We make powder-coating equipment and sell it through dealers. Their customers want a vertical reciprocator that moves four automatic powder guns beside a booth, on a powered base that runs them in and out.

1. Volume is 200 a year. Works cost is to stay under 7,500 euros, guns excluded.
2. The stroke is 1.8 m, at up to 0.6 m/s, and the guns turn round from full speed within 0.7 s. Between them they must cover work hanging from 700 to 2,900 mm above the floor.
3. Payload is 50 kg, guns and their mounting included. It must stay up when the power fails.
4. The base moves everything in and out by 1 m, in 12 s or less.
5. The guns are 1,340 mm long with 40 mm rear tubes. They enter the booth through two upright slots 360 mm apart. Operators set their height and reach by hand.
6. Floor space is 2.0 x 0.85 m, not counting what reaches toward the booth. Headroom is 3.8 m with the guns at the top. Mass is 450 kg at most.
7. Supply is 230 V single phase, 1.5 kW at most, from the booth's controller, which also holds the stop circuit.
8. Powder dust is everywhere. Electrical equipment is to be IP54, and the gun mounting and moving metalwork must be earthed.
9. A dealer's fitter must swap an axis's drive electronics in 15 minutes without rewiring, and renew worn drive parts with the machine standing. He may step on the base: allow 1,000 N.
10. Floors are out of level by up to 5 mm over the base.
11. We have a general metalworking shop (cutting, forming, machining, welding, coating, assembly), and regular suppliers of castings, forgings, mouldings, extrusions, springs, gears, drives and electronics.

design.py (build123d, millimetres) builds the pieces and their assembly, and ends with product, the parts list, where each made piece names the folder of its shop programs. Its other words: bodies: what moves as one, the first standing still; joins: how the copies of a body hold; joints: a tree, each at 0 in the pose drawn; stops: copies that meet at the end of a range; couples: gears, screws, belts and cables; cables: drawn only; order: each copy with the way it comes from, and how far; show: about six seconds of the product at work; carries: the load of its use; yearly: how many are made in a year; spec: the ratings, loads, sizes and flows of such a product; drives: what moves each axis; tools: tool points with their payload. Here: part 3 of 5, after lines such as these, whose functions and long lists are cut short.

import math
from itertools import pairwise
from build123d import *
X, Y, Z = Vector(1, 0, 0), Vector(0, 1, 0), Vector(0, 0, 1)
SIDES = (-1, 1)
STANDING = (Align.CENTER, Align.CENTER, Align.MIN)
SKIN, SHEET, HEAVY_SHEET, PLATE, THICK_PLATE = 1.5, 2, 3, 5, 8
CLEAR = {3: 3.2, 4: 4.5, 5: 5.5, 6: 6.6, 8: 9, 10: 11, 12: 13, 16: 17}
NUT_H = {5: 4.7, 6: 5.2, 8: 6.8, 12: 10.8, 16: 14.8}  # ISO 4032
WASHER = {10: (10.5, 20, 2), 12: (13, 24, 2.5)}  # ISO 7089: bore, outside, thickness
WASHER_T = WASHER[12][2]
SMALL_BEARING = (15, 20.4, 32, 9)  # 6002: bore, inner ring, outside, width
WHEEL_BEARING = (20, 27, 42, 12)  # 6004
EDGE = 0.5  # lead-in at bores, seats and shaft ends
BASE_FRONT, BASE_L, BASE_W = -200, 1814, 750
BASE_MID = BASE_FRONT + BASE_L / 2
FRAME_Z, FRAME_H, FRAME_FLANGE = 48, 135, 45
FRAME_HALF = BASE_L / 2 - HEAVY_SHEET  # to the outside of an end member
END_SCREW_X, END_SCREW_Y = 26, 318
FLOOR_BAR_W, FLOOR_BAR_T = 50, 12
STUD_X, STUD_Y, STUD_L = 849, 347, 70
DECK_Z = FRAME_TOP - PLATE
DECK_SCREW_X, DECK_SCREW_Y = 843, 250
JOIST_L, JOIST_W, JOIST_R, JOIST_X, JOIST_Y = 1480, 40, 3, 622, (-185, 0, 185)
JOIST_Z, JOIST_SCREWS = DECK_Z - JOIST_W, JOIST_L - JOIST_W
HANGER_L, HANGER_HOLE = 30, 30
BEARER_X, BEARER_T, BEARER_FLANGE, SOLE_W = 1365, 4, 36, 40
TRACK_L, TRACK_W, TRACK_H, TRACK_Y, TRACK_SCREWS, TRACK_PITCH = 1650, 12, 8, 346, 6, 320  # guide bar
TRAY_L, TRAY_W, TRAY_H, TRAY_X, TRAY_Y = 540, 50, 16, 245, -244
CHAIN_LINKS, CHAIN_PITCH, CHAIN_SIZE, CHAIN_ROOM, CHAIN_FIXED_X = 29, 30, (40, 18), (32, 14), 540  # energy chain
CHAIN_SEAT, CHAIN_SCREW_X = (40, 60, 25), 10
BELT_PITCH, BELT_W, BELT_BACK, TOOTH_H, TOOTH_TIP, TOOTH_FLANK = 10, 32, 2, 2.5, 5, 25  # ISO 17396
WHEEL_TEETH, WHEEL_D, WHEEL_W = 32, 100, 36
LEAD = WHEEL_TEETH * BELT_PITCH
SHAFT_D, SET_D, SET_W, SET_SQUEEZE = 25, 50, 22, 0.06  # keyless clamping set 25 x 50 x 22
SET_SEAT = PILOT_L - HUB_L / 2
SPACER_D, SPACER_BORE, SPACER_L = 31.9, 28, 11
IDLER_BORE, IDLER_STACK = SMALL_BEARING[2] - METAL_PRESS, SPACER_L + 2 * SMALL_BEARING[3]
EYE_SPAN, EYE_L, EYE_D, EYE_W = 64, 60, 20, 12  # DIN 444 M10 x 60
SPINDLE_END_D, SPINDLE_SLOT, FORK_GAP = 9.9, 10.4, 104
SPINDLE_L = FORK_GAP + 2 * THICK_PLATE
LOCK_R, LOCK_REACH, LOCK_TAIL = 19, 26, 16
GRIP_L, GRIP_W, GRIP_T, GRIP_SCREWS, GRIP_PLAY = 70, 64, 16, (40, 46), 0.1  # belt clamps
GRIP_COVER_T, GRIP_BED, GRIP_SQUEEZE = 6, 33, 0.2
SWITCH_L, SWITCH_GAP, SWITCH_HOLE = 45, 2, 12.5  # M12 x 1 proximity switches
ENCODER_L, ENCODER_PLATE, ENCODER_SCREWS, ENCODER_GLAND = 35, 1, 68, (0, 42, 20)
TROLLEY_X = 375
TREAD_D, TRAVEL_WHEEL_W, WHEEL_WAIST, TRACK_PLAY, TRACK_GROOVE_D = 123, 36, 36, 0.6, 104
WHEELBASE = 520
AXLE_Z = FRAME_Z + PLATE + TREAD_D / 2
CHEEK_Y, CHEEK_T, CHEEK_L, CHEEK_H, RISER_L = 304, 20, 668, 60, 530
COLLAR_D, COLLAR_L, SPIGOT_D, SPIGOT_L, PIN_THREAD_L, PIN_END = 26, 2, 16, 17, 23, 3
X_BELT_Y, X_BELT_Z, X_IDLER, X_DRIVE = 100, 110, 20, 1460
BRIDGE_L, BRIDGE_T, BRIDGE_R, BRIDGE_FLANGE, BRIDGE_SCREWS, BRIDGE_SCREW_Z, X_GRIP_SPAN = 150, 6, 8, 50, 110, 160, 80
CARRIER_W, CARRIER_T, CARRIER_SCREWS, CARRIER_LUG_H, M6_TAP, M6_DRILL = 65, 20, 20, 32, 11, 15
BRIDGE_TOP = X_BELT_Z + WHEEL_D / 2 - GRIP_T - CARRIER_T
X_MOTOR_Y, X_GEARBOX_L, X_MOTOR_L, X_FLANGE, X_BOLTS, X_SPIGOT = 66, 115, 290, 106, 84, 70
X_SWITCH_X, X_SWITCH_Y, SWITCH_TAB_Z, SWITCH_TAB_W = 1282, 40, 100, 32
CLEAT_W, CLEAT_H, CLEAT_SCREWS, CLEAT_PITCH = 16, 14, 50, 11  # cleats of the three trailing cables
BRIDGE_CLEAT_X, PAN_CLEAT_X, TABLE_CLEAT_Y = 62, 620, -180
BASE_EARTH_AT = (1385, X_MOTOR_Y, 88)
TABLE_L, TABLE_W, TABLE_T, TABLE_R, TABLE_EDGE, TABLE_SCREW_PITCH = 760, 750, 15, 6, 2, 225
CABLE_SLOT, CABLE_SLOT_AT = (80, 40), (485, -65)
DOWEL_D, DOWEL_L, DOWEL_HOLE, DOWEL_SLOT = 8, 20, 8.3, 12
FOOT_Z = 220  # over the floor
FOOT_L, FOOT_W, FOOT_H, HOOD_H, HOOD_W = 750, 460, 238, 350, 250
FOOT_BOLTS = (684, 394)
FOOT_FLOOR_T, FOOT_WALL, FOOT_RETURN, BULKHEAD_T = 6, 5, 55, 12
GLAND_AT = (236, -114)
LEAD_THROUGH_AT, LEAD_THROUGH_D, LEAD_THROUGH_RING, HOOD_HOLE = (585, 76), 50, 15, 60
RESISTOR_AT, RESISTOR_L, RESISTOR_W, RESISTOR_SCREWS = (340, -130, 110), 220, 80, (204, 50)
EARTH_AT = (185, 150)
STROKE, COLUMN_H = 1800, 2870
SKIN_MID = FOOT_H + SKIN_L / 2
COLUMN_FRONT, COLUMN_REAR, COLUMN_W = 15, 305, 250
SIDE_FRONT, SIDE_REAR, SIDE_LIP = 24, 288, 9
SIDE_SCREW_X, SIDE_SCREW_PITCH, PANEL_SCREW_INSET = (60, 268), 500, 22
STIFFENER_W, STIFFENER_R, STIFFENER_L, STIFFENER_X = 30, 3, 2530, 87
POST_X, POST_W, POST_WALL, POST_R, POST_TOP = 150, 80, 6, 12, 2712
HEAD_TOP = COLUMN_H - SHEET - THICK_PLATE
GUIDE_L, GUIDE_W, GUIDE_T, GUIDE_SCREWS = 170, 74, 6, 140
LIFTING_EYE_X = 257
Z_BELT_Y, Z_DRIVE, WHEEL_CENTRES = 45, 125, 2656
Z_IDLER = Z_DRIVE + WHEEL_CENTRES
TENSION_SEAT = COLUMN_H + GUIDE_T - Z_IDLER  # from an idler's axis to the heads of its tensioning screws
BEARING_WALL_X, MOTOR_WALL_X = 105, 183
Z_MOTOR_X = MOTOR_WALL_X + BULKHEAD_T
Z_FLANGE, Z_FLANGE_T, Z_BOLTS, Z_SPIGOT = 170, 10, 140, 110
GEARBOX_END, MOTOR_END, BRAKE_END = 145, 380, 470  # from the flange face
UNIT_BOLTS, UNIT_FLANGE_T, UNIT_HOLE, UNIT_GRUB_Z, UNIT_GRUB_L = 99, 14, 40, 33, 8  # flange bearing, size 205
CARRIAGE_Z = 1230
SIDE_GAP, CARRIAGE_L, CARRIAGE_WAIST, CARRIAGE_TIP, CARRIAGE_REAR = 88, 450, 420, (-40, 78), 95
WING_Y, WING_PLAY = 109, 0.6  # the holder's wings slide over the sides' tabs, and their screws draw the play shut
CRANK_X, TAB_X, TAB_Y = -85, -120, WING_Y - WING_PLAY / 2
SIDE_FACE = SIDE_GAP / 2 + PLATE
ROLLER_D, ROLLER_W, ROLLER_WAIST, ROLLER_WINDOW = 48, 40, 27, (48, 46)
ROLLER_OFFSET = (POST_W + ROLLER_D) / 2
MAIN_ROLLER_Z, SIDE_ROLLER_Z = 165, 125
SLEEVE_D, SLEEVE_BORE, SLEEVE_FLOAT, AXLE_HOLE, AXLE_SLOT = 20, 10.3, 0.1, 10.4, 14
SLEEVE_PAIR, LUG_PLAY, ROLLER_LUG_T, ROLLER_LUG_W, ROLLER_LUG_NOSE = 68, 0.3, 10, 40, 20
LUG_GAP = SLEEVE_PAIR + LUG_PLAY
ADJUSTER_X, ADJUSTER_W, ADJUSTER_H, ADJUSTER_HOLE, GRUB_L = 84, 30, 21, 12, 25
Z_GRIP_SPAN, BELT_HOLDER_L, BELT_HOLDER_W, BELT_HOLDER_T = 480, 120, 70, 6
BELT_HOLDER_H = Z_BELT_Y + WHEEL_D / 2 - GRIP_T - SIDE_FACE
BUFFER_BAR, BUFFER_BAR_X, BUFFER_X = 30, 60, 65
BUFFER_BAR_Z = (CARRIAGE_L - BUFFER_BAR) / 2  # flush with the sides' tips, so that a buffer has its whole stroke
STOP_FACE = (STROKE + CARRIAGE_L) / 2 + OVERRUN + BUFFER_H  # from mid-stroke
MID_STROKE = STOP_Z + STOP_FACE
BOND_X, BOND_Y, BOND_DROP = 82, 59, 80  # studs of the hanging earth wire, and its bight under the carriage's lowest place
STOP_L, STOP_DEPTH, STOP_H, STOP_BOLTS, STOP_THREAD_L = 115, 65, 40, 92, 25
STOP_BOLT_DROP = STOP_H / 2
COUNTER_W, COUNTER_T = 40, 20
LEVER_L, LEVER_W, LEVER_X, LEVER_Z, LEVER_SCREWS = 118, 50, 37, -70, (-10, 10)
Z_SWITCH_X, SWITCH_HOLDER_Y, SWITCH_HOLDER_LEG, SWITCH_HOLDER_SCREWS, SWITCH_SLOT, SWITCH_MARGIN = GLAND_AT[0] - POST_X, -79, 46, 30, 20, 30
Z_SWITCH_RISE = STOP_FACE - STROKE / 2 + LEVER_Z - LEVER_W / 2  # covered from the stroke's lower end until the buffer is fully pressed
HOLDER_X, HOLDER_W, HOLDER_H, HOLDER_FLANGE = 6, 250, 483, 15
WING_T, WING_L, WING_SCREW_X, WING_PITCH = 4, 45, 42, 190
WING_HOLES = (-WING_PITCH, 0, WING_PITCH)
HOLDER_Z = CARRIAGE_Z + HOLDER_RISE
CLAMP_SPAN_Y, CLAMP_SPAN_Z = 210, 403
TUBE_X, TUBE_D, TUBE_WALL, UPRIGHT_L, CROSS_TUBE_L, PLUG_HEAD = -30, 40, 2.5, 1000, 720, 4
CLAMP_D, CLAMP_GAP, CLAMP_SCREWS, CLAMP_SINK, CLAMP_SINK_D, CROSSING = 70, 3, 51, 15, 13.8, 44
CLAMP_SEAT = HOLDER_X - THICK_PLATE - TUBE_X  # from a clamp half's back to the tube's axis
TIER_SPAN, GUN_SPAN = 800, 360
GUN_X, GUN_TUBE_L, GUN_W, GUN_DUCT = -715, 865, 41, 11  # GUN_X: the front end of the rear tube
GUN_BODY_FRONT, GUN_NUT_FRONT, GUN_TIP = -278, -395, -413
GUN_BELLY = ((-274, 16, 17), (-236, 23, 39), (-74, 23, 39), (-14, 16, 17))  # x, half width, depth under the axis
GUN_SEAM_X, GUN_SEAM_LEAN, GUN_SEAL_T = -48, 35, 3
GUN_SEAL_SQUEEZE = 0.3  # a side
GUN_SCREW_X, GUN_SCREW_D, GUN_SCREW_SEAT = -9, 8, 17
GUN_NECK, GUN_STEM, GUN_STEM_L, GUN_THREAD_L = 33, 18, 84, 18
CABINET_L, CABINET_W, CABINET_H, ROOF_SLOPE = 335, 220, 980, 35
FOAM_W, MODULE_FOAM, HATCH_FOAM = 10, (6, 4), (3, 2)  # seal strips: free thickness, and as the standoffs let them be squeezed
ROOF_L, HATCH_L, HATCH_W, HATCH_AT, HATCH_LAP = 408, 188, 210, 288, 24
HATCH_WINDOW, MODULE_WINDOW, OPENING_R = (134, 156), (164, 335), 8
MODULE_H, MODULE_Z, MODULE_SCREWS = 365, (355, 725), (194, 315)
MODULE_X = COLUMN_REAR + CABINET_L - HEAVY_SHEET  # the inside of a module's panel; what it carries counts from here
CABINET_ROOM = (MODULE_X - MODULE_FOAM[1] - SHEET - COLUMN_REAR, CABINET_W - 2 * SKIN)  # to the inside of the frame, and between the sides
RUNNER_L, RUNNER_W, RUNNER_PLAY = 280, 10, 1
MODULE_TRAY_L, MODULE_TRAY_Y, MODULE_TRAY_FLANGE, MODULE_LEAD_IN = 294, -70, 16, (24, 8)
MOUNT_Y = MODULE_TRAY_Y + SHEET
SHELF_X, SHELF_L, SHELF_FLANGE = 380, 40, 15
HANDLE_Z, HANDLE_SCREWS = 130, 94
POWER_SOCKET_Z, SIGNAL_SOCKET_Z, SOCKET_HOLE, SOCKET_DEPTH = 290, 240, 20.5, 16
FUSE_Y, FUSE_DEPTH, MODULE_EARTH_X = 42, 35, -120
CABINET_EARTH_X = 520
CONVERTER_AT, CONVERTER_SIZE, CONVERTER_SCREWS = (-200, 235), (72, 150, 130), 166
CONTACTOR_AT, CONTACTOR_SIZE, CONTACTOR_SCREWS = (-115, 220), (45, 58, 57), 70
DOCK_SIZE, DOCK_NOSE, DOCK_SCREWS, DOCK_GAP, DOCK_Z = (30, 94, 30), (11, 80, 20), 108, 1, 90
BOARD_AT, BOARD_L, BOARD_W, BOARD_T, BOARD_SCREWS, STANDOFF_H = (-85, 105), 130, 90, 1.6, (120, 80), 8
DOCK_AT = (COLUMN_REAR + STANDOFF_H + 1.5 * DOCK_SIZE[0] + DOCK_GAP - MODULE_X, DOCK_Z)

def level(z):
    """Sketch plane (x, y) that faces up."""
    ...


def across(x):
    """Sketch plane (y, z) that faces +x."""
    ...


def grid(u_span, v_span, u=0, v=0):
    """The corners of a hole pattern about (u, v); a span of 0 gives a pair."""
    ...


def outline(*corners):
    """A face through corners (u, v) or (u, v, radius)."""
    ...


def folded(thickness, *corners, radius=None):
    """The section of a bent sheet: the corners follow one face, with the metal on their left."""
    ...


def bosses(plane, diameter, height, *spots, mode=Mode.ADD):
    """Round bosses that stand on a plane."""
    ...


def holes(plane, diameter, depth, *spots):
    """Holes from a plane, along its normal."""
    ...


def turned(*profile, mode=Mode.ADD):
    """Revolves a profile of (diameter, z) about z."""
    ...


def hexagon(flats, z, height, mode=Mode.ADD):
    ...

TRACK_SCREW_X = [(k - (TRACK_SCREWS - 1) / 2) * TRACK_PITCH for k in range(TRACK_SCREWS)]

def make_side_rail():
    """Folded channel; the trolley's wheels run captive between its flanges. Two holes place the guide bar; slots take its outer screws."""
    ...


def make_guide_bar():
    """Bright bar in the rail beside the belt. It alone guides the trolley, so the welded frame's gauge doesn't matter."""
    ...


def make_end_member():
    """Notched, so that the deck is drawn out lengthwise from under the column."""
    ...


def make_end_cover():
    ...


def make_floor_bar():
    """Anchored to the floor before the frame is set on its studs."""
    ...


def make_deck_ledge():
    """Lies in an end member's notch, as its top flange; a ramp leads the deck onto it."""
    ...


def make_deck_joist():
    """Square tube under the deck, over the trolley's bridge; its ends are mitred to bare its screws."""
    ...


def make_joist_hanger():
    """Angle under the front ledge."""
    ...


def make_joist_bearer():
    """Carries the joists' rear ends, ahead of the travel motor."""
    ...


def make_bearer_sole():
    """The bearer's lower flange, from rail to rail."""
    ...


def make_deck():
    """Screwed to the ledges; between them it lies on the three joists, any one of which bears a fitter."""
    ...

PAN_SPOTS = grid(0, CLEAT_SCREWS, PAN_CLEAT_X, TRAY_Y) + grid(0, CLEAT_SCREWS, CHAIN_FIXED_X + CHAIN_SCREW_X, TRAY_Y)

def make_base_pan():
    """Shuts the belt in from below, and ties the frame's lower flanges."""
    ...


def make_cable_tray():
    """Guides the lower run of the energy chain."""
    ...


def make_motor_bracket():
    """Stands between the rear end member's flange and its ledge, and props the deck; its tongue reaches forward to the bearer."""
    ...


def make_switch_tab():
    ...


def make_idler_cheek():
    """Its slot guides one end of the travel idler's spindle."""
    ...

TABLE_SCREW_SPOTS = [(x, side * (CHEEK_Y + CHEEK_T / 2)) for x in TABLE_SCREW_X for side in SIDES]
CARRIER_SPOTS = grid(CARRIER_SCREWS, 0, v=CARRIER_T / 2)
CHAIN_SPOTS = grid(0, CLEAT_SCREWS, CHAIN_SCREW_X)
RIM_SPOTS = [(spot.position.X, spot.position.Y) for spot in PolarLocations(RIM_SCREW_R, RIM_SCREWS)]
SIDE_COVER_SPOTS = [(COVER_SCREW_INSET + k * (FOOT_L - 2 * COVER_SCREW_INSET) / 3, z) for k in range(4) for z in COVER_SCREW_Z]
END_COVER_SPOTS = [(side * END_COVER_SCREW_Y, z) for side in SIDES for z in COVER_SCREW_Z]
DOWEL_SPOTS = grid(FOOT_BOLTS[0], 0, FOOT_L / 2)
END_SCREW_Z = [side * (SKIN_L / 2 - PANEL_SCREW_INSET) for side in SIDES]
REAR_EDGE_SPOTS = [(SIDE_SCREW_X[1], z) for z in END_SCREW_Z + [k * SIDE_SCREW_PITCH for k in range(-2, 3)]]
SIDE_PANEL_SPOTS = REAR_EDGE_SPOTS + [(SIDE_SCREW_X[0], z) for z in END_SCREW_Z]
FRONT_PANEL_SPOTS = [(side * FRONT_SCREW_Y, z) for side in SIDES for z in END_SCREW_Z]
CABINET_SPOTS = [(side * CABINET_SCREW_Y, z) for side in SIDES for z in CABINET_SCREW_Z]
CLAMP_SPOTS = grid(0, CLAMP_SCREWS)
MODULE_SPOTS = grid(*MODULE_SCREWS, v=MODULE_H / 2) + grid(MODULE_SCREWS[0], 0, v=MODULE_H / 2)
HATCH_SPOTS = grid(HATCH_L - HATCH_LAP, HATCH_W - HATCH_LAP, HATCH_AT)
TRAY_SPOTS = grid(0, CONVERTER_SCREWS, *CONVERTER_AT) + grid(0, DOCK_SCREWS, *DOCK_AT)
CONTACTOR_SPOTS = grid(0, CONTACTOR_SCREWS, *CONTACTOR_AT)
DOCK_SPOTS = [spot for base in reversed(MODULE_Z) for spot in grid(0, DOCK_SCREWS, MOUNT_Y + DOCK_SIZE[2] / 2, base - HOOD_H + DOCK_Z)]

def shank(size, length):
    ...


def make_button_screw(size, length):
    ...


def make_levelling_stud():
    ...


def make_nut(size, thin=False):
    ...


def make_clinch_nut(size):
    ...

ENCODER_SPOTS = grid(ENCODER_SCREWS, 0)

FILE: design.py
def make_travel_shaft():
    with BuildPart() as shaft:
        bosses(level(-48), SHAFT_D, 100)
        bosses(level(-35), 40, 15)
        chamfer(shaft.edges().sort_by(Axis.Z)[-1], 1)
    return shaft.part


def make_home_switch():
    """The sensing face is z = 0."""
    with BuildPart() as switch:
        shank(12, SWITCH_L)
    return switch.part


def make_braking_resistor():
    with BuildPart() as resistor:
        Box(RESISTOR_L, RESISTOR_W, HEAVY_SHEET, align=STANDING)
        Box(RESISTOR_L - 34, RESISTOR_W, 22, align=STANDING)
        with GridLocations(0, 11, 1, 8):
            Box(RESISTOR_L - 34, 3, 45, align=STANDING)  # fins
        holes(level(0), CLEAR[4], HEAVY_SHEET, *grid(*RESISTOR_SCREWS))
    return resistor.part


def make_converter():
    width, height, depth = CONVERTER_SIZE
    with BuildPart() as converter:
        Box(width, height, depth, align=STANDING)
        chamfer(converter.edges().group_by(Axis.Z)[-1], 4)
        Box(width, CONVERTER_SCREWS + 14, HEAVY_SHEET, align=STANDING)
        holes(level(0), CLEAR[4], HEAVY_SHEET, *grid(0, CONVERTER_SCREWS))
        holes(level(depth - 3), 50, 3, (0, 30))  # fan guard
    return converter.part


def footed_case(size, screws):
    """A case on a base with a screw hole in each end."""
    Box(*size, align=STANDING)
    Box(size[0], screws + 12, HEAVY_SHEET, align=STANDING)
    holes(level(0), CLEAR[4], HEAVY_SHEET, *grid(0, screws))


def make_contactor():
    with BuildPart() as contactor:
        footed_case(CONTACTOR_SIZE, CONTACTOR_SCREWS)
        chamfer(contactor.edges().group_by(Axis.Z)[-1], 3)
    return contactor.part


def make_docking_plug():
    """Its tapered nose points along x."""
    with BuildPart() as dock:
        footed_case(DOCK_SIZE, DOCK_SCREWS)
        with Locations(((DOCK_SIZE[0] + DOCK_NOSE[0]) / 2, 0, DOCK_SIZE[2] / 2)):
            Box(*DOCK_NOSE)
        chamfer(dock.edges().group_by(Axis.X)[-1], 3)
    return dock.part


def make_docking_socket():
    """Its insert floats by 2 each way; its mouth faces -x, and the cables enter its hood from +z."""
    depth, _, height = DOCK_SIZE
    with BuildPart() as dock:
        Box(*DOCK_SIZE, align=STANDING)
        with Locations(((depth - HEAVY_SHEET) / 2, 0)):
            Box(HEAVY_SHEET, DOCK_SCREWS + 12, height, align=STANDING)
        with Locations(((DOCK_NOSE[0] - depth) / 2, 0, height / 2)):
            Box(DOCK_NOSE[0], DOCK_NOSE[1] + EDGE, DOCK_NOSE[2] + EDGE, mode=Mode.SUBTRACT)
        holes(across(0), CLEAR[4], depth, *grid(DOCK_SCREWS, 0, v=height / 2))
    return dock.part


def make_socket():
    """M23 panel socket on an M20 x 1.5 stem, with its key."""
    with BuildPart() as socket:
        shank(20, SOCKET_DEPTH)
        hexagon(25, 0, 4)
        bosses(level(4), 23, 14)
        holes(level(8), 19, 10)
        with Locations((0, 9.5, 8)):
            Box(2, 2, 10, align=STANDING)
    return socket.part


def make_fuse_holder():
    with BuildPart() as holder:
        shank(12, FUSE_DEPTH)
        bosses(level(0), 17, 3)
        bosses(level(3), 14, 8)
        with Locations((0, 0, 11)):
            Box(10, 1.5, 4, mode=Mode.SUBTRACT)  # slot of its cap
    return holder.part


def make_handle():
    with BuildPart() as handle:
        with BuildSketch(Plane.XZ):
            add(folded(12, (HANDLE_SCREWS / 2 + 6, 0), (HANDLE_SCREWS / 2 + 6, 36), (-HANDLE_SCREWS / 2 - 6, 36), (-HANDLE_SCREWS / 2 - 6, 0)))
        extrude(amount=10, both=True)
        holes(level(0), 5, 11, *grid(HANDLE_SCREWS, 0))
    return handle.part


# The cables that pass the lead-through, with their diameters; the first lies in its middle
CABLE_D = {"lift motor": 10, "travel motor": 6.5, "travel switch": 4, "travel encoder": 6, "earth": 4, "resistor": 6, "lift switch": 4, "lift encoder": 6}
CABLE_WAYS = dict(zip(CABLE_D, [(0, 0), *[(spot.position.X, spot.position.Y) for spot in PolarLocations(LEAD_THROUGH_RING, len(CABLE_D) - 1, -25)]]))


def make_lead_through():
    """As fitted, with its membranes stretched round the cables."""
    lip = LEAD_THROUGH_D + 6
    with BuildPart() as grommet:
        turned((0, -3), (lip, -3), (lip, 0), (LEAD_THROUGH_D, 0), (LEAD_THROUGH_D, SHEET), (lip, SHEET), (lip - 3, SHEET + 2), (0, SHEET + 2))
        for cable, spot in CABLE_WAYS.items():
            holes(level(-3), CABLE_D[cable], SHEET + 5, spot)
    return grommet.part


TRAVEL_CABLES = {"travel encoder": -CLEAT_PITCH, "travel motor": 0, "travel switch": CLEAT_PITCH}  # their places across the tray


def make_cleat():
    """Its two halves, as screwed shut on the cables."""
    with BuildPart() as cleat:
        Box(CLEAT_W, CLEAT_SCREWS + 14, CLEAT_H, align=STANDING)
        holes(level(0), CLEAR[4], CLEAT_H, *grid(0, CLEAT_SCREWS))
        for cable, y in TRAVEL_CABLES.items():
            holes(across(-CLEAT_W / 2), CABLE_D[cable], CLEAT_W, (y, CLEAT_H / 2))
    return cleat.part


CHAIN_MOVING_X = TROLLEY_X + (CHAIN_SEAT[0] - BRIDGE_L) / 2
CHAIN_R = (BRIDGE_TOP + CHAIN_SEAT[2] - FRAME_Z) / 2
CHAIN_BEND = Vector((CHAIN_FIXED_X + CHAIN_MOVING_X + math.pi * CHAIN_R - CHAIN_LINKS * CHAIN_PITCH) / 2, TRAY_Y, FRAME_Z + SHEET + CHAIN_SIZE[1] / 2 + CHAIN_R)


def make_energy_chain():
    lower, upper = CHAIN_FIXED_X - CHAIN_BEND.X, CHAIN_MOVING_X - CHAIN_BEND.X
    with BuildPart() as chain:
        with BuildLine(Plane.XZ) as path:
            Line((lower, -CHAIN_R), (0, -CHAIN_R))
            ThreePointArc((0, -CHAIN_R), (-CHAIN_R, 0), (0, CHAIN_R))
            Line((0, CHAIN_R), (upper, CHAIN_R))
        spine = path.wire()
        with BuildSketch(across(lower)), Locations((0, -CHAIN_R)):
            Rectangle(*CHAIN_SIZE)
            Rectangle(*CHAIN_ROOM, mode=Mode.SUBTRACT)
        sweep(path=spine)
        with Locations(*[Plane(spine @ (k / CHAIN_LINKS), spine % (k / CHAIN_LINKS), Y) for k in range(1, CHAIN_LINKS)]):
            Box(CHAIN_PITCH / 2, 2 * CHAIN_SIZE[1], CHAIN_ROOM[0] - 2, mode=Mode.SUBTRACT)  # between the links' cross bars
    return chain.part


def make_chain_bracket():
    """Its ears take the chain's last link, which ends at x = 0."""
    length, width, _ = CHAIN_SEAT
    with BuildPart() as bracket:
        Box(length, width, SHEET, align=STANDING)
        with Locations(*grid(0, CHAIN_SIZE[0] + HEAVY_SHEET, -length / 4)):
            Box(length / 2, HEAVY_SHEET, SHEET + CHAIN_SIZE[1], align=STANDING)
        holes(level(0), CLEAR[4], SHEET, *CHAIN_SPOTS)
    return bracket.part


def make_gland():
    with BuildPart() as gland:
        shank(12, THICK_PLATE)
        hexagon(15, 0, 14)
        bosses(level(14), 12, 5)
        Hole(CABLE_D["lift switch"] / 2)
    return gland.part


def make_earth_stud():
    with BuildPart() as stud:
        bosses(level(0), 6, 35)
        bosses(level(0), 7.5, 1)
    return stud.part


def make_earth_lug():
    with BuildPart() as lug:
        bosses(level(0), 12, 0.8)
        with Locations((8, 0)):
            Box(10, 4, 0.8, align=STANDING)
        bosses(across(11), 4.9, 10.5, (0, 2))
        holes(level(0), 6.4, 0.8)
    return lug.part


# ---------------------------------------------------------------- bought guns; x = 0 is the front end of the rear tube

GUN_SEAM = Plane((GUN_SEAM_X, 0, 0), z_dir=X.rotate(Axis.Y, GUN_SEAM_LEAN))
GUN_SCREW_SEATS = [Plane((GUN_SCREW_X, side * GUN_SCREW_SEAT, 0), X, Y * side) for side in SIDES]


def gun_housing():
    """The barrel, with the high-voltage cascade in a creased belly; it is parted at a slanted seam."""
    with BuildPart() as housing:
        for x, half, depth in GUN_BELLY:
            flank = [(0.55 * half, -depth, half / 3), (half, -0.4 * depth, half / 2), (0.8 * half, 7)]
            with BuildSketch(across(x)):
                add(outline(*flank, *[(-y, *rest) for y, *rest in reversed(flank)]))
        loft(ruled=True)
        bosses(across(GUN_BODY_FRONT), GUN_W, -GUN_BODY_FRONT)
        holes(across(-GUN_STEM_L), GUN_STEM, GUN_STEM_L)
    return housing.part


def make_gun_body():
    with BuildPart() as body:
        add(gun_housing())
        split(bisect_by=GUN_SEAM, keep=Keep.BOTTOM)
        bosses(across(GUN_BODY_FRONT - GUN_THREAD_L), GUN_NECK, GUN_THREAD_L)
        holes(across(GUN_NUT_FRONT), GUN_DUCT, -GUN_NUT_FRONT)
    return body.part


def make_gun_seal():
    """Flat gasket at its free thickness; the rear tube's thread draws the seam shut on it."""
    with BuildPart() as seal:
        add(gun_housing())
        split(bisect_by=GUN_SEAM.offset(-GUN_SEAL_SQUEEZE), keep=Keep.TOP)
        split(bisect_by=GUN_SEAM.offset(GUN_SEAL_T + GUN_SEAL_SQUEEZE), keep=Keep.BOTTOM)
    return seal.part


def make_gun_end():
    with BuildPart() as end:
        add(gun_housing())
        split(bisect_by=GUN_SEAM.offset(GUN_SEAL_T), keep=Keep.TOP)
        for seat in GUN_SCREW_SEATS:
            holes(seat, GUN_SCREW_D, GUN_W)
            holes(seat.offset(-6), 4, 6)
    return end.part


def make_gun_screw():
    head = GUN_W / 2 - GUN_SCREW_SEAT + EDGE
    with BuildPart() as screw:
        shank(4, 5)
        bosses(level(0), GUN_SCREW_D - EDGE, head)
        with Locations((0, 0, head)):
            Box(GUN_SCREW_D, 1.2, 3, mode=Mode.SUBTRACT)
    return screw.part


def make_gun_nut():
    with BuildPart() as nut:
        with BuildSketch():
            add(outline((GUN_NUT_FRONT, GUN_DUCT / 2), (GUN_NUT_FRONT, 13), (GUN_NUT_FRONT + 38, 20, 80), (GUN_BODY_FRONT, 20), (GUN_BODY_FRONT, GUN_DUCT / 2)))
        revolve(axis=Axis.X)
        holes(across(GUN_BODY_FRONT - GUN_THREAD_L - 2), GUN_NECK, GUN_THREAD_L + 2)
        holes(across(GUN_NUT_FRONT), GUN_STEM, GUN_THREAD_L + 2)
    return nut.part


def make_gun_nozzle():
    with BuildPart() as nozzle:
        bosses(across(GUN_TIP), 20, GUN_NUT_FRONT - GUN_TIP)
        bosses(across(GUN_NUT_FRONT), GUN_STEM, GUN_THREAD_L)
        fillet(nozzle.edges().sort_by(Axis.X)[0], 6)
        holes(across(GUN_TIP + 5), GUN_DUCT, -GUN_TIP)
        with Locations((GUN_TIP, 0, 0)):
            Box(16, 3, 22, mode=Mode.SUBTRACT)  # flat jet slot
    return nozzle.part


def make_gun_tube():
    with BuildPart() as tube:
        bosses(across(0), TUBE_D, GUN_TUBE_L)
        bosses(across(2 - GUN_STEM_L), GUN_STEM, GUN_STEM_L)
        holes(across(GUN_TUBE_L - GUN_THREAD_L - 2), GUN_STEM, GUN_THREAD_L + 2)
        holes(across(-GUN_STEM_L), GUN_DUCT, GUN_TUBE_L + GUN_STEM_L)
    return tube.part


def make_gun_connector():
    """Cable socket, and a coupling with nipples for the powder hose and the rinsing air."""
    with BuildPart() as connector:
        bosses(across(GUN_TUBE_L), TUBE_D - 4, 3)
        bosses(across(GUN_TUBE_L), 17, 20)
        bosses(across(GUN_TUBE_L + 20), 24, 20)
        bosses(across(GUN_TUBE_L), 8, 16, (0, -13.5))
        bosses(across(GUN_TUBE_L - GUN_THREAD_L), GUN_STEM, GUN_THREAD_L)
        holes(across(GUN_TUBE_L - GUN_THREAD_L), GUN_DUCT, GUN_THREAD_L + 36)
        for outside, bore, z in ((13, 10, 5), (7, 4, -7)):
            bosses(across(GUN_TUBE_L + 40), outside, 18, (0, z))
            holes(across(GUN_TUBE_L + 24), bore, 34, (0, z))
    return connector.part


# ---------------------------------------------------------------- where the pieces stand

def at(x=0, y=0, z=0, up=Z, along=None):
    """A place with a piece's z along up, and its x along along."""
    return Plane((x, y, z), x_dir=(Y if abs(up.X) == 1 else X) if along is None else along, z_dir=up).location


def on(places, *offsets):
    """Every offset, from each of the places in turn."""
    return [place * offset for place in places for offset in offsets]


def pattern(spots, z=0):
    return [Pos(u, v, z) for u, v in spots]


def both_ends(z):
    return [Pos(0, 0, z), FLIP * Pos(0, 0, z)]


FLIP = Rot(180, 0, 0)
ENDS = [Pos(BASE_MID, 0, 0) * Rot(0, 0, turn) for turn in (0, 180)]
FRAME_ENDS = on(ENDS, Pos(-FRAME_HALF, 0, FRAME_Z))
STUDS = on(ENDS, *pattern(grid(0, 2 * STUD_Y, -STUD_X)))
AXLES = [at(TROLLEY_X + end * WHEELBASE / 2, side * (CHEEK_Y + CHEEK_T), AXLE_Z, Y * side) for side in SIDES for end in SIDES]
BRIDGE, TABLE, FOOT = Pos(TROLLEY_X, 0, BRIDGE_TOP), Pos(TROLLEY_X, 0, FOOT_Z), Pos(0, 0, FOOT_Z)
JOISTS = pattern([(JOIST_X, y) for y in JOIST_Y], JOIST_Z)
CARRIER_LUG = BRIDGE * at(-BRIDGE_L / 2, X_BELT_Y, 0, -X, -Y)
CHAIN_BRACKETS = [Pos(CHAIN_FIXED_X, TRAY_Y, FRAME_Z), Pos(CHAIN_MOVING_X, TRAY_Y, BRIDGE_TOP + CHAIN_SEAT[2])]
COLUMN, HOLDER, CABINET = FOOT * Pos(0, 0, SKIN_MID), FOOT * Pos(0, 0, HOLDER_Z), FOOT * Pos(COLUMN_REAR, 0, HOOD_H)
CARRIAGE = FOOT * Pos(POST_X, 0, CARRIAGE_Z)
TRAVEL_MOTOR, LIFT_MOTOR = at(X_DRIVE, X_MOTOR_Y, X_BELT_Z, Y), FOOT * Pos(Z_MOTOR_X, Z_BELT_Y, Z_DRIVE)
BEARING_UNIT = FOOT * at(BEARING_WALL_X, Z_BELT_Y, Z_DRIVE, -X)

# Of what both axes share, the travel's copies come first and the lift's second
CENTRES = (X_DRIVE - X_IDLER, WHEEL_CENTRES)
DRIVES = [at(X_DRIVE, X_BELT_Y, X_BELT_Z, Y, -X), FOOT * at(POST_X, Z_BELT_Y, Z_DRIVE, -X, Z)]

ENCODERS = [TRAVEL_MOTOR * FLIP * Pos(0, 0, X_MOTOR_L) * Rot(0, 0, 90), LIFT_MOTOR * at(BRAKE_END, up=X)]
SPINDLES = [drive * Pos(centres, 0, 0) for drive, centres in zip(DRIVES, CENTRES)]
IDLERS = [spindle * Rot(0, 0, -360 * (centres % BELT_PITCH) / LEAD) for spindle, centres in zip(SPINDLES, CENTRES)]
TENSIONERS = on(SPINDLES, *[at(TENSION_SEAT, 0, side * EYE_SPAN / 2, X, -Z) for side in SIDES])
GRIPS = [*on([BRIDGE], *pattern(grid(X_GRIP_SPAN, 0, v=X_BELT_Y), CARRIER_T)),
         *[CARRIAGE * at(0, SIDE_FACE + BELT_HOLDER_H, end * Z_GRIP_SPAN / 2, Y, Z * end) for end in SIDES]]
STOPS = on([FOOT * Pos(POST_X, 0, MID_STROKE)], *both_ends(-STOP_FACE))
BUFFERS = [at(TROLLEY_X + end * CHEEK_L / 2, side * (CHEEK_Y + CHEEK_T / 2), AXLE_Z, X * end) for side in SIDES for end in SIDES] + on(STOPS, Pos(BUFFER_X, 0, 0))
SWITCH_SEATS = [Pos(X_SWITCH_X, X_SWITCH_Y, SWITCH_TAB_Z), STOPS[0] * at(Z_SWITCH_X, SWITCH_HOLDER_Y, Z_SWITCH_RISE, Y)]
SWITCHES = [Pos(X_SWITCH_X, X_SWITCH_Y, BRIDGE_TOP - BRIDGE_T - SWITCH_GAP), STOPS[0] * at(Z_SWITCH_X, -SIDE_FACE - PLATE - SWITCH_GAP, Z_SWITCH_RISE, Y)]
MODULES = [FOOT * Pos(MODULE_X, 0, z) for z in reversed(MODULE_Z)]
CONVERTERS, CONTACTORS, DOCKS, BOARD_SEATS = (on(MODULES, at(x, MOUNT_Y, z, Y, -X)) for x, z in (CONVERTER_AT, CONTACTOR_AT, DOCK_AT, BOARD_AT))
DOCK_SOCKETS = on(DOCKS, Pos(DOCK_SIZE[0] + DOCK_GAP, 0, 0))
BOARDS = on(BOARD_SEATS, Pos(0, 0, STANDOFF_H - SHEET))

SIDE_COVERS = [FOOT * at(0, -FOOT_W / 2, 0, -Y), FOOT * at(FOOT_L, FOOT_W / 2, 0, Y, -X)]
END_COVERS = [FOOT * at(0, 0, 0, -X, -Y), FOOT * at(FOOT_L, 0, 0, X)]
RESISTOR = FOOT * at(*RESISTOR_AT, -Y)
# Earth studs of the base, the foot, the cabinet, the two modules, the column and the carriage
EARTHS = [at(*BASE_EARTH_AT, -Y, Z), FOOT * at(Z_MOTOR_X, *EARTH_AT, X, Z), FOOT * at(CABINET_EARTH_X, 0, HOOD_H + SHEET, Z, -X),
          *on(MODULES, at(MODULE_EARTH_X, MOUNT_Y, POWER_SOCKET_Z, Y)),
          FOOT * at(COLUMN_REAR - SHEET, BOND_Y, MID_STROKE, -X, -Z), CARRIAGE * at(BOND_X, SIDE_FACE, 0, Y, -Z)]
CLEATS = [Pos(PAN_CLEAT_X, TRAY_Y, FRAME_Z), BRIDGE * Pos(BRIDGE_CLEAT_X, TRAY_Y), at(CABLE_SLOT_AT[0], TABLE_CLEAT_Y, FOOT_Z - TABLE_T, -Z, Y)]
SIDE_PANELS = [COLUMN, COLUMN * FLIP]
GUIDE = FOOT * Pos(POST_X, Z_BELT_Y, COLUMN_H)
ROOF = CABINET * Pos(0, 0, CABINET_H) * Rot(0, ROOF_SLOPE, 0)

MAIN_ROLLERS = [CARRIAGE * at(x, 0, z, Y) for x, z in grid(2 * ROLLER_OFFSET, 2 * MAIN_ROLLER_Z)]
SIDE_ROLLERS = [CARRIAGE * at(0, side * ROLLER_OFFSET, end * SIDE_ROLLER_Z, X, Y * side) for side in SIDES for end in SIDES]
ROLLERS = MAIN_ROLLERS + SIDE_ROLLERS
ROLLER_LUGS = on(SIDE_ROLLERS, *both_ends((LUG_GAP + ROLLER_LUG_T) / 2))
ADJUSTERS = [CARRIAGE * at(ADJUSTER_X, side * (SIDE_GAP / 2 - ADJUSTER_HOLE), end * MAIN_ROLLER_Z, X, Y * side) for side in SIDES for end in SIDES]
WING_SEATS = [[CARRIAGE * at(WING_SCREW_X - POST_X, side * TAB_Y, z, Y * side) for z in WING_HOLES] for side in SIDES]
LEVER = CARRIAGE * at(0, -SIDE_FACE, LEVER_Z, -Y)
BUFFER_BARS = [CARRIAGE * Pos(BUFFER_BAR_X, 0, end * BUFFER_BAR_Z) for end in SIDES]

TIERS = [HOLDER * Pos(TUBE_X - CROSSING, 0, end * TIER_SPAN / 2) for end in SIDES]
UPRIGHTS = on([HOLDER], *pattern(grid(0, CLAMP_SPAN_Y, TUBE_X)))
CROSS_TUBES = on(TIERS, at(up=Y))
HOLDER_SEATS, HOLDER_CAPS = ([HOLDER * at(TUBE_X - way * CLAMP_SEAT, y, z, X * way, Z) for y, z in grid(CLAMP_SPAN_Y, CLAMP_SPAN_Z)] for way in SIDES)
CROSSINGS = on(TIERS, *[at(CROSSING / 2, side * CLAMP_SPAN_Y / 2, 0, X, -Z) for side in SIDES], *[at(0, side * GUN_SPAN / 2, -CROSSING / 2, -Z, X) for side in SIDES])
CROSSING_CAPS = on(CROSSINGS, *[turn * Pos(0, 0, -CROSSING / 2 - CLAMP_SEAT) for turn in (FLIP, Rot(0, 0, 90))])
CLAMP_SCREW_SEATS = on(pattern(CLAMP_SPOTS, CLAMP_SINK), FLIP)
GUNS = on(TIERS, *pattern(grid(0, GUN_SPAN, GUN_X - TUBE_X + CROSSING), -CROSSING))

PLACES = {
    # Base
    "Floor bar": on(ENDS, Pos(-STUD_X, 0, 0)),
    "Levelling stud": on(STUDS, Pos(0, 0, STUD_L + 0.5)),
    "Levelling nut": [stud * Pos(0, 0, z) for z in (FLOOR_BAR_T, FRAME_Z - NUT_H[12], FRAME_Z + PLATE) for stud in STUDS],
    "Side rail": on(ENDS, Pos(0, -BASE_W / 2, FRAME_Z)),
    "Guide bar": [Pos(BASE_MID, TRACK_Y, FRAME_Z + PLATE)],
    "Guide bar screw": [at(BASE_MID + x, TRACK_Y, FRAME_Z, -Z) for x in TRACK_SCREW_X],
    "End member": FRAME_ENDS,
    "End cover": FRAME_ENDS,
    "End cover screw": on(FRAME_ENDS, *pattern(grid(0, 2 * END_SCREW_Y, END_SCREW_X), FRAME_H + HEAVY_SHEET)),
    "Deck ledge": on(ENDS, Pos(-DECK_SCREW_X, 0, DECK_Z - PLATE)),
    "Joist hanger": on(JOISTS, Pos(-JOIST_SCREWS / 2 - HANGER_HOLE, 0, -PLATE)),
    "Joist bearer": [Pos(BEARER_X, 0, 0)],
    "Bearer sole": [Pos(BEARER_X - BEARER_T / 2, 0, FRAME_Z)],
    "Deck joist": on(JOISTS, Pos(0, 0, JOIST_W / 2)),
    "Joist screw": on(JOISTS, *pattern(grid(JOIST_SCREWS, 0), SKIN)),
    "Deck": [Pos(BASE_MID, 0, DECK_Z)],
    "Deck screw": pattern(grid(2 * DECK_SCREW_X, 2 * DECK_SCREW_Y, BASE_MID), DECK_Z + SHEET),
    "Base pan": [Pos(BASE_MID, 0, FRAME_Z - SKIN)],
    "Pan nut": [at(x, y, FRAME_Z - SKIN, -Z) for x, y in PAN_SPOTS],
    "Cable tray": [Pos(TRAY_X, TRAY_Y, FRAME_Z)],
    "Motor bracket": [at(X_DRIVE, X_MOTOR_Y + THICK_PLATE, X_BELT_Z, -Y)],
    "Switch tab": SWITCH_SEATS[:1],
    "Idler cheek": [at(X_IDLER, y, X_BELT_Z, -Y) for y in (X_BELT_Y - FORK_GAP / 2, X_BELT_Y + SPINDLE_L / 2)],
    "Idler bridge": [SPINDLES[0] * at(TENSION_SEAT - THICK_PLATE, 0, 0, X, -Z)],
    "Travel motor": [TRAVEL_MOTOR],
    "Travel gearbox": [TRAVEL_MOTOR],
    "Travel shaft": [TRAVEL_MOTOR],
    "Travel motor screw": on([TRAVEL_MOTOR], *pattern(grid(X_BOLTS, X_BOLTS), THICK_PLATE)),
    # Trolley
    "Trolley cheek": pattern(grid(0, 2 * CHEEK_Y + CHEEK_T, TROLLEY_X), AXLE_Z),
    "Wheel pin": AXLES,
    "Wheel pin washer": on(AXLES, FLIP * Pos(0, 0, CHEEK_T)),
    "Wheel pin nut": on(AXLES, FLIP * Pos(0, 0, CHEEK_T + WASHER_T)),
    "Travel wheel": on(AXLES, Pos(0, 0, COLLAR_L)),
    "Wheel bearing inner": on(on(AXLES, Pos(0, 0, COLLAR_L + TRAVEL_WHEEL_W / 2)), *both_ends(TRAVEL_WHEEL_W / 2 - WHEEL_BEARING[3])),
    "Wheel bearing outer": on(on(AXLES, Pos(0, 0, COLLAR_L + TRAVEL_WHEEL_W / 2)), *both_ends(TRAVEL_WHEEL_W / 2 - WHEEL_BEARING[3])),
    "Wheel circlip": on(AXLES, Pos(0, 0, COLLAR_L + TRAVEL_WHEEL_W)),
    "Trolley bridge": [BRIDGE],
    "Bridge screw": [at(TROLLEY_X + end * BRIDGE_SCREWS / 2, side * (CHEEK_Y - BRIDGE_T), BRIDGE_SCREW_Z, Y * -side) for side in SIDES for end in SIDES],
    "Carrier lug": [CARRIER_LUG],
    "Belt carrier": [BRIDGE * Pos(0, X_BELT_Y)],
    "Carrier screw": on([CARRIER_LUG], *pattern(CARRIER_SPOTS, THICK_PLATE)),
    "Chain seat": [Pos(CHAIN_MOVING_X, TRAY_Y, BRIDGE_TOP)],
    "Energy chain": [Pos(CHAIN_BEND)],
    "Chain bracket": CHAIN_BRACKETS,
    "Chain screw": on(CHAIN_BRACKETS, *pattern(CHAIN_SPOTS, SHEET)),
    "Cable cleat": CLEATS,
    "Cleat screw": on(CLEATS, *pattern(grid(0, CLEAT_SCREWS), CLEAT_H)),
    "Travelling plate": [TABLE],
    "Plate screw": on([TABLE], *pattern(TABLE_SCREW_SPOTS)),
    "Foot dowel": on([FOOT], *pattern(DOWEL_SPOTS, THICK_PLATE - DOWEL_L)),
    # Belt drives, stops, encoders and home switches of both axes
    "Drive wheel": DRIVES,
    "Drive flange": on(DRIVES, *both_ends(WHEEL_W / 2)),
    "Drive flange screw": on(on(DRIVES, *both_ends(WHEEL_W / 2)), *pattern(RIM_SPOTS, SKIN)),
    "Clamping set": on(DRIVES, Pos(0, 0, SET_SEAT + SET_W / 2)),
    "Idler wheel": IDLERS,
    "Idler flange": on(IDLERS, *both_ends(WHEEL_W / 2)),
    "Flange screw": on(on(IDLERS, *both_ends(WHEEL_W / 2)), *pattern(RIM_SPOTS, SKIN)),
    "Spacer ring": IDLERS,
    "Idler bearing inner": on(IDLERS, *both_ends(SPACER_L / 2)),
    "Idler bearing outer": on(IDLERS, *both_ends(SPACER_L / 2)),
    "Bore circlip": on(IDLERS, *both_ends(IDLER_STACK / 2)),
    "Spindle circlip": on(IDLERS, *both_ends(IDLER_STACK / 2)),
    "Idler spindle": SPINDLES,
    "Eye bolt": on(SPINDLES, *both_ends(EYE_SPAN / 2)),
    "Tensioning screw": TENSIONERS,
    "Locking plate": TENSIONERS,
    "Locking screw": on(TENSIONERS, Pos(0, -LOCK_REACH, HEAVY_SHEET)),
    "Travel belt": DRIVES[:1],
    "Lift belt": DRIVES[1:],
    "Belt clamp": GRIPS,
    "Belt cover": on(GRIPS, Pos(0, 0, GRIP_T)),
    "Belt screw": on(GRIPS, *pattern(grid(*GRIP_SCREWS), GRIP_T + GRIP_COVER_T)),
    "Buffer stud": BUFFERS,
    "Buffer": BUFFERS,
    "Encoder": ENCODERS,
    "Encoder screw": on(ENCODERS, *pattern(ENCODER_SPOTS, ENCODER_PLATE)),
    "Home switch": SWITCHES,
    "Switch nut": on(SWITCH_SEATS, Pos(0, 0, HEAVY_SHEET), FLIP),
    # Foot
    "Foot floor": [FOOT],
    "Left foot side": [FOOT],
    "Right foot side": [FOOT],
    "Motor bulkhead": [FOOT * at(MOTOR_WALL_X, up=X)],
    "Bearing bulkhead": [FOOT * at(BEARING_WALL_X, up=X)],
    "Foot roof": [FOOT * Pos(0, 0, FOOT_H - THICK_PLATE)],
    "Hood wall": [FOOT * at(COLUMN_REAR, up=X)],
    "Motor hood": [FOOT],
    "Foot nut": on([TABLE], *pattern(grid(*FOOT_BOLTS), FOOT_FLOOR_T)),
    "Foot washer": on([TABLE * FLIP], *pattern(grid(*FOOT_BOLTS), TABLE_T)),
    "Foot bolt": on([TABLE * FLIP], *pattern(grid(*FOOT_BOLTS), TABLE_T + WASHER[10][2])),
    "Side cover": SIDE_COVERS,
    "Front cover": END_COVERS[:1],
    "Rear cover": END_COVERS[1:],
    "Cover screw": on(SIDE_COVERS, *pattern(SIDE_COVER_SPOTS, SKIN)) + on(END_COVERS, *pattern(END_COVER_SPOTS, SKIN)),
    "Lift gearbox": [LIFT_MOTOR],
    "Lift shaft": [LIFT_MOTOR],
    "Lift motor": [LIFT_MOTOR],
    "Lift brake": [LIFT_MOTOR],
    "Lift motor screw": on([LIFT_MOTOR * at(Z_FLANGE_T, up=X)], *pattern(grid(Z_BOLTS, Z_BOLTS))),
    "Bearing housing": [BEARING_UNIT],
    "Bearing collar": [BEARING_UNIT],
    "Collar screw": [BEARING_UNIT * at(SHAFT_D / 2 + UNIT_GRUB_L, 0, UNIT_GRUB_Z, X)],
    "Bearing washer": on([BEARING_UNIT], *pattern(grid(UNIT_BOLTS, 0), UNIT_FLANGE_T)),
    "Bearing bolt": on([BEARING_UNIT], *pattern(grid(UNIT_BOLTS, 0), UNIT_FLANGE_T + WASHER_T)),
    "Resistor holder": [FOOT * Pos(*RESISTOR_AT[:2], FOOT_FLOOR_T)],
    "Braking resistor": [RESISTOR],
    "Resistor screw": on([RESISTOR], *pattern(grid(*RESISTOR_SCREWS), HEAVY_SHEET)),
    "Earth stud": EARTHS,
    "Earth nut": on(EARTHS, Pos(0, 0, 3), Pos(0, 0, 3.8 + NUT_H[6])),
    "Earth lug": on(EARTHS, Pos(0, 0, 3 + NUT_H[6])),
    "Lead through": [FOOT * Pos(*LEAD_THROUGH_AT, HOOD_H)],
    "Gland": [FOOT * Pos(*GLAND_AT, FOOT_H)],
    # Column
    "Guide post": [FOOT * Pos(POST_X, 0, FOOT_H)],
    "Post cap": [FOOT * Pos(POST_X, 0, POST_TOP)],
    "Head cheek": [FOOT * at(x, Z_BELT_Y, Z_IDLER, X) for x in (POST_X - SPINDLE_L / 2, POST_X + FORK_GAP / 2)],
    "Head plate": [FOOT * Pos(0, 0, HEAD_TOP)],
    "Rear skin": [COLUMN],
    "Skin nut": on(SIDE_PANELS, *[at(x, COLUMN_W / 2 - SKIN - SHEET, z, -Y) for x, z in REAR_EDGE_SPOTS]) + [CABINET * at(-SHEET, y, z, -X) for y, z in CABINET_SPOTS],
    "Panel lug": [COLUMN * at(COLUMN_FRONT + SKIN, y, z, X) for y, z in FRONT_PANEL_SPOTS]
                 + [COLUMN * at(SIDE_SCREW_X[0], side * (COLUMN_W / 2 - SKIN), z, Y * -side, X * side) for side in SIDES for z in END_SCREW_Z],
    "Top plate": [FOOT * Pos(0, 0, COLUMN_H - SHEET)],
    "Guide plate": [GUIDE],
    "Guide screw": on([GUIDE], *pattern(grid(GUIDE_SCREWS, 0), GUIDE_T)),
    "Lifting eye": [FOOT * Pos(LIFTING_EYE_X, 0, COLUMN_H)],
    "Eye nut": [FOOT * at(LIFTING_EYE_X, 0, HEAD_TOP, -Z)],
    "Front panel": [COLUMN],
    "Front panel screw": [COLUMN * at(COLUMN_FRONT, y, z, -X) for y, z in FRONT_PANEL_SPOTS],
    "Side panel": SIDE_PANELS,
    "Panel stiffener": on(SIDE_PANELS, Pos(STIFFENER_X, (COLUMN_W - STIFFENER_W) / 2 - SKIN, 0)) + [COLUMN * Pos(COLUMN_FRONT + SKIN + STIFFENER_W / 2, 0, 0)],
    "Slot seal": on(SIDE_PANELS, Pos(SIDE_FRONT + SKIN, COLUMN_W / 2 - 2 * SKIN, 0)),
    "Side panel screw": on(SIDE_PANELS, *[at(x, COLUMN_W / 2, z, Y) for x, z in SIDE_PANEL_SPOTS]),
    "Stop plate": STOPS,
    "Counter profile": on(STOPS, Pos(-(POST_W + COUNTER_T) / 2, 0, -STOP_BOLT_DROP)),
    "Stop bolt": on(STOPS, *[at(-POST_W / 2 - COUNTER_T, side * STOP_BOLTS / 2, -STOP_BOLT_DROP, -X) for side in SIDES]),
    "Switch holder": STOPS[:1],
    "Switch holder screw": [STOPS[0] * at(POST_W / 2 + STOP_DEPTH + HEAVY_SHEET, y, z, X) for y, z in grid(SWITCH_HOLDER_SCREWS, 0, v=-STOP_BOLT_DROP)],
    # Carriage: the adjustable side first, then the fixed one
    "Carriage side": [CARRIAGE * FLIP, CARRIAGE],
    "Adjustable lug": ROLLER_LUGS[:4],
    "Fixed lug": ROLLER_LUGS[4:],
    "Adjuster tab": ADJUSTERS,
    "Belt holder": on(GRIPS[2:], FLIP),
    "Weld nut": on(WING_SEATS[0] + WING_SEATS[1], FLIP * Pos(0, 0, PLATE)),
    "Roller": ROLLERS,
    "Roller bearing inner": on(ROLLERS, *both_ends(ROLLER_W / 2 - SMALL_BEARING[3])),
    "Roller bearing outer": on(ROLLERS, *both_ends(ROLLER_W / 2 - SMALL_BEARING[3])),
    "Long sleeve": on(MAIN_ROLLERS, *both_ends(0)),
    "Short sleeve": on(SIDE_ROLLERS, *both_ends(0)),
    "Long axle bolt": on(MAIN_ROLLERS, FLIP * Pos(0, 0, SIDE_FACE)),
    "Short axle bolt": on(SIDE_ROLLERS, Pos(0, 0, LUG_GAP / 2 + ROLLER_LUG_T)),
    "Axle nut": on(MAIN_ROLLERS, Pos(0, 0, SIDE_FACE)) + on(SIDE_ROLLERS, FLIP * Pos(0, 0, LUG_GAP / 2 + ROLLER_LUG_T)),
    "Grub screw": on(ADJUSTERS, Pos(0, 0, ROLLER_OFFSET + SLEEVE_D / 2 + GRUB_L - ADJUSTER_X)) + on(ROLLER_LUGS[:4], at(5 + GRUB_L, up=X)),
    "Grub nut": on(ADJUSTERS, Pos(0, 0, THICK_PLATE)) + on(ROLLER_LUGS[:4], at(ROLLER_LUG_NOSE, up=X)),
    "Buffer bar": BUFFER_BARS,
    "Buffer bar screw": [CARRIAGE * at(BUFFER_BAR_X, side * SIDE_FACE, end * BUFFER_BAR_Z, Y * side) for side in SIDES for end in SIDES],
    "Switch lever": [LEVER],
    "Lever screw": [LEVER * Pos(x, 0, PLATE) for x in LEVER_SCREWS],
    # Gun holder and guns: the lower tier first
    "Holder plate": [HOLDER * Pos(HOLDER_X, 0, 0)],
    "Holder wing": [HOLDER * at(HOLDER_X + HEAVY_SHEET, y, 0, -Y) for y in (-WING_Y, WING_Y + WING_T)],
    "Clamp bar": [HOLDER * at(HOLDER_X, 0, end * CLAMP_SPAN_Z / 2, -X) for end in SIDES],
    "Holder screw": on(WING_SEATS[0][1:] + WING_SEATS[1][1:], Pos(0, 0, WING_PLAY / 2 + WING_T)),
    "Clamp half": CROSSING_CAPS + HOLDER_SEATS + HOLDER_CAPS,
    "Cross clamp": CROSSINGS,
    "Pinch screw": on(CROSSING_CAPS, *CLAMP_SCREW_SEATS),
    "Holder clamp screw": on(HOLDER_CAPS, *CLAMP_SCREW_SEATS),
    "Upright tube": UPRIGHTS,
    "Cross tube": CROSS_TUBES,
    "Tube plug": on(CROSS_TUBES, *both_ends(CROSS_TUBE_L / 2)) + on(UPRIGHTS, *both_ends(UPRIGHT_L / 2)),
    "Gun tube": GUNS,
    "Gun end": GUNS,
    "Gun screw": on(GUNS, *[seat.location for seat in GUN_SCREW_SEATS]),
    "Gun seal": GUNS,
    "Gun body": GUNS,
    "Gun nut": GUNS,
    "Gun nozzle": GUNS,
    "Gun connector": GUNS,
    # Cabinet
    "Left cabinet side": [CABINET],
    "Right cabinet side": [CABINET],
    "Cabinet floor": [CABINET],
    "Cabinet frame": [CABINET * at(CABINET_ROOM[0], up=X)],
    "Cabinet roof": [ROOF],
    "Module shelf": [FOOT * Pos(SHELF_X, 0, z + MODULE_H / 2) * edge for z in reversed(MODULE_Z) for edge in both_ends(-MODULE_WINDOW[1] / 2)],
    "Module runner": on(on(MODULES, Pos(-MODULE_FOAM[1] - RUNNER_L / 2, MODULE_TRAY_Y + SHEET / 2, MODULE_H / 2)), *both_ends(-MODULE_WINDOW[1] / 2)),
    "Dock standoff": [CABINET * at(0, y, z, X) for y, z in DOCK_SPOTS],
    "Docking socket": DOCK_SOCKETS,
    "Dock screw": [CABINET * at(STANDOFF_H + HEAVY_SHEET, y, z, X) for y, z in DOCK_SPOTS],
    "Cabinet screw": [CABINET * at(SKIN, y, z, X) for y, z in CABINET_SPOTS],
    "Roof hatch": [ROOF * Pos(0, 0, SHEET + HATCH_FOAM[1])],
    "Hatch standoff": on([ROOF], *pattern(HATCH_SPOTS)),
    "Hatch gasket": [ROOF * Pos(HATCH_AT, 0, SHEET)],
    "Hatch screw": on([ROOF], *pattern(HATCH_SPOTS, SHEET + HATCH_FOAM[1] + HEAVY_SHEET)),
    "Module standoff": on(MODULES, *[at(-SHEET - MODULE_FOAM[1], y, z, X) for y, z in MODULE_SPOTS]),
    "Module gasket": on(MODULES, at(-MODULE_FOAM[1], 0, MODULE_H / 2, X)),
    "Module screw": on(MODULES, *[at(HEAVY_SHEET, y, z, X) for y, z in MODULE_SPOTS]),
    "Module panel": MODULES,
    "Module tray": MODULES,
    "Handle": on(MODULES, at(HEAVY_SHEET, 0, HANDLE_Z, X)),
    "Handle screw": on(MODULES, *[at(0, y, z, -X) for y, z in grid(HANDLE_SCREWS, 0, v=HANDLE_Z)]),
    "Power socket": on(MODULES, at(HEAVY_SHEET, 0, POWER_SOCKET_Z, X)),
    "Signal socket": on(MODULES, at(HEAVY_SHEET, 0, SIGNAL_SOCKET_Z, X)),
    "Socket nut": on(MODULES, at(0, 0, POWER_SOCKET_Z, -X), at(0, 0, SIGNAL_SOCKET_Z, -X)),
    "Fuse holder": on(MODULES, at(HEAVY_SHEET, FUSE_Y, POWER_SOCKET_Z, X)),
    "Fuse holder nut": on(MODULES, at(0, FUSE_Y, POWER_SOCKET_Z, -X)),
    "Travel converter": CONVERTERS[:1],
    "Lift converter": CONVERTERS[1:],
    "Contactor": CONTACTORS[1:],
    "Contactor screw": on(CONTACTORS[1:], *pattern(grid(0, CONTACTOR_SCREWS), HEAVY_SHEET)),
    "Docking plug": DOCKS,
    "Tray screw": on(MODULES, *[at(x, MOUNT_Y + HEAVY_SHEET, z, Y) for x, z in TRAY_SPOTS]),
    "Tray nut": on(MODULES, *[at(x, MODULE_TRAY_Y, z, -Y) for x, z in TRAY_SPOTS + CONTACTOR_SPOTS]),
    "Standoff": on(BOARD_SEATS, *pattern(grid(*BOARD_SCREWS), -SHEET)),
    "Interface board": BOARDS,
    "Board screw": on(BOARDS, *pattern(grid(*BOARD_SCREWS), BOARD_T)),
}


def copies_of(piece, name):
    return [place * piece for place in PLACES[name]]


if __name__ == "__main__":
    assembly = Compound(children=[
        *copies_of(make_floor_bar(), "Floor bar"),  # Floor bar
        *copies_of(make_levelling_stud(), "Levelling stud"),  # Levelling stud
        *copies_of(make_nut(12), "Levelling nut"),  # Levelling nut
        *copies_of(make_side_rail(), "Side rail"),  # Side rail
        *copies_of(make_guide_bar(), "Guide bar"),  # Guide bar
        *copies_of(make_button_screw(5, 12), "Guide bar screw"),  # Guide bar screw
        *copies_of(make_end_member(), "End member"),  # End member
        *copies_of(make_end_cover(), "End cover"),  # End cover
        *copies_of(make_button_screw(5, 10), "End cover screw"),  # End cover screw
        *copies_of(make_deck_ledge(), "Deck ledge"),  # Deck ledge
        *copies_of(make_joist_hanger(), "Joist hanger"),  # Joist hanger
        *copies_of(make_joist_bearer(), "Joist bearer"),  # Joist bearer
        *copies_of(make_bearer_sole(), "Bearer sole"),  # Bearer sole
        *copies_of(make_deck_joist(), "Deck joist"),  # Deck joist
        *copies_of(make_button_screw(6, 10), "Joist screw"),  # Joist screw
        *copies_of(make_deck(), "Deck"),  # Deck
        *copies_of(make_button_screw(5, 8), "Deck screw"),  # Deck screw
        *copies_of(make_base_pan(), "Base pan"),  # Base pan
        *copies_of(make_clinch_nut(4), "Pan nut"),  # Pan nut

        *copies_of(make_cable_tray(), "Cable tray"),  # Cable tray
        *copies_of(make_motor_bracket(), "Motor bracket"),  # Motor bracket
        *copies_of(make_switch_tab(), "Switch tab"),  # Switch tab
        *copies_of(make_idler_cheek(), "Idler cheek"),  # Idler cheek
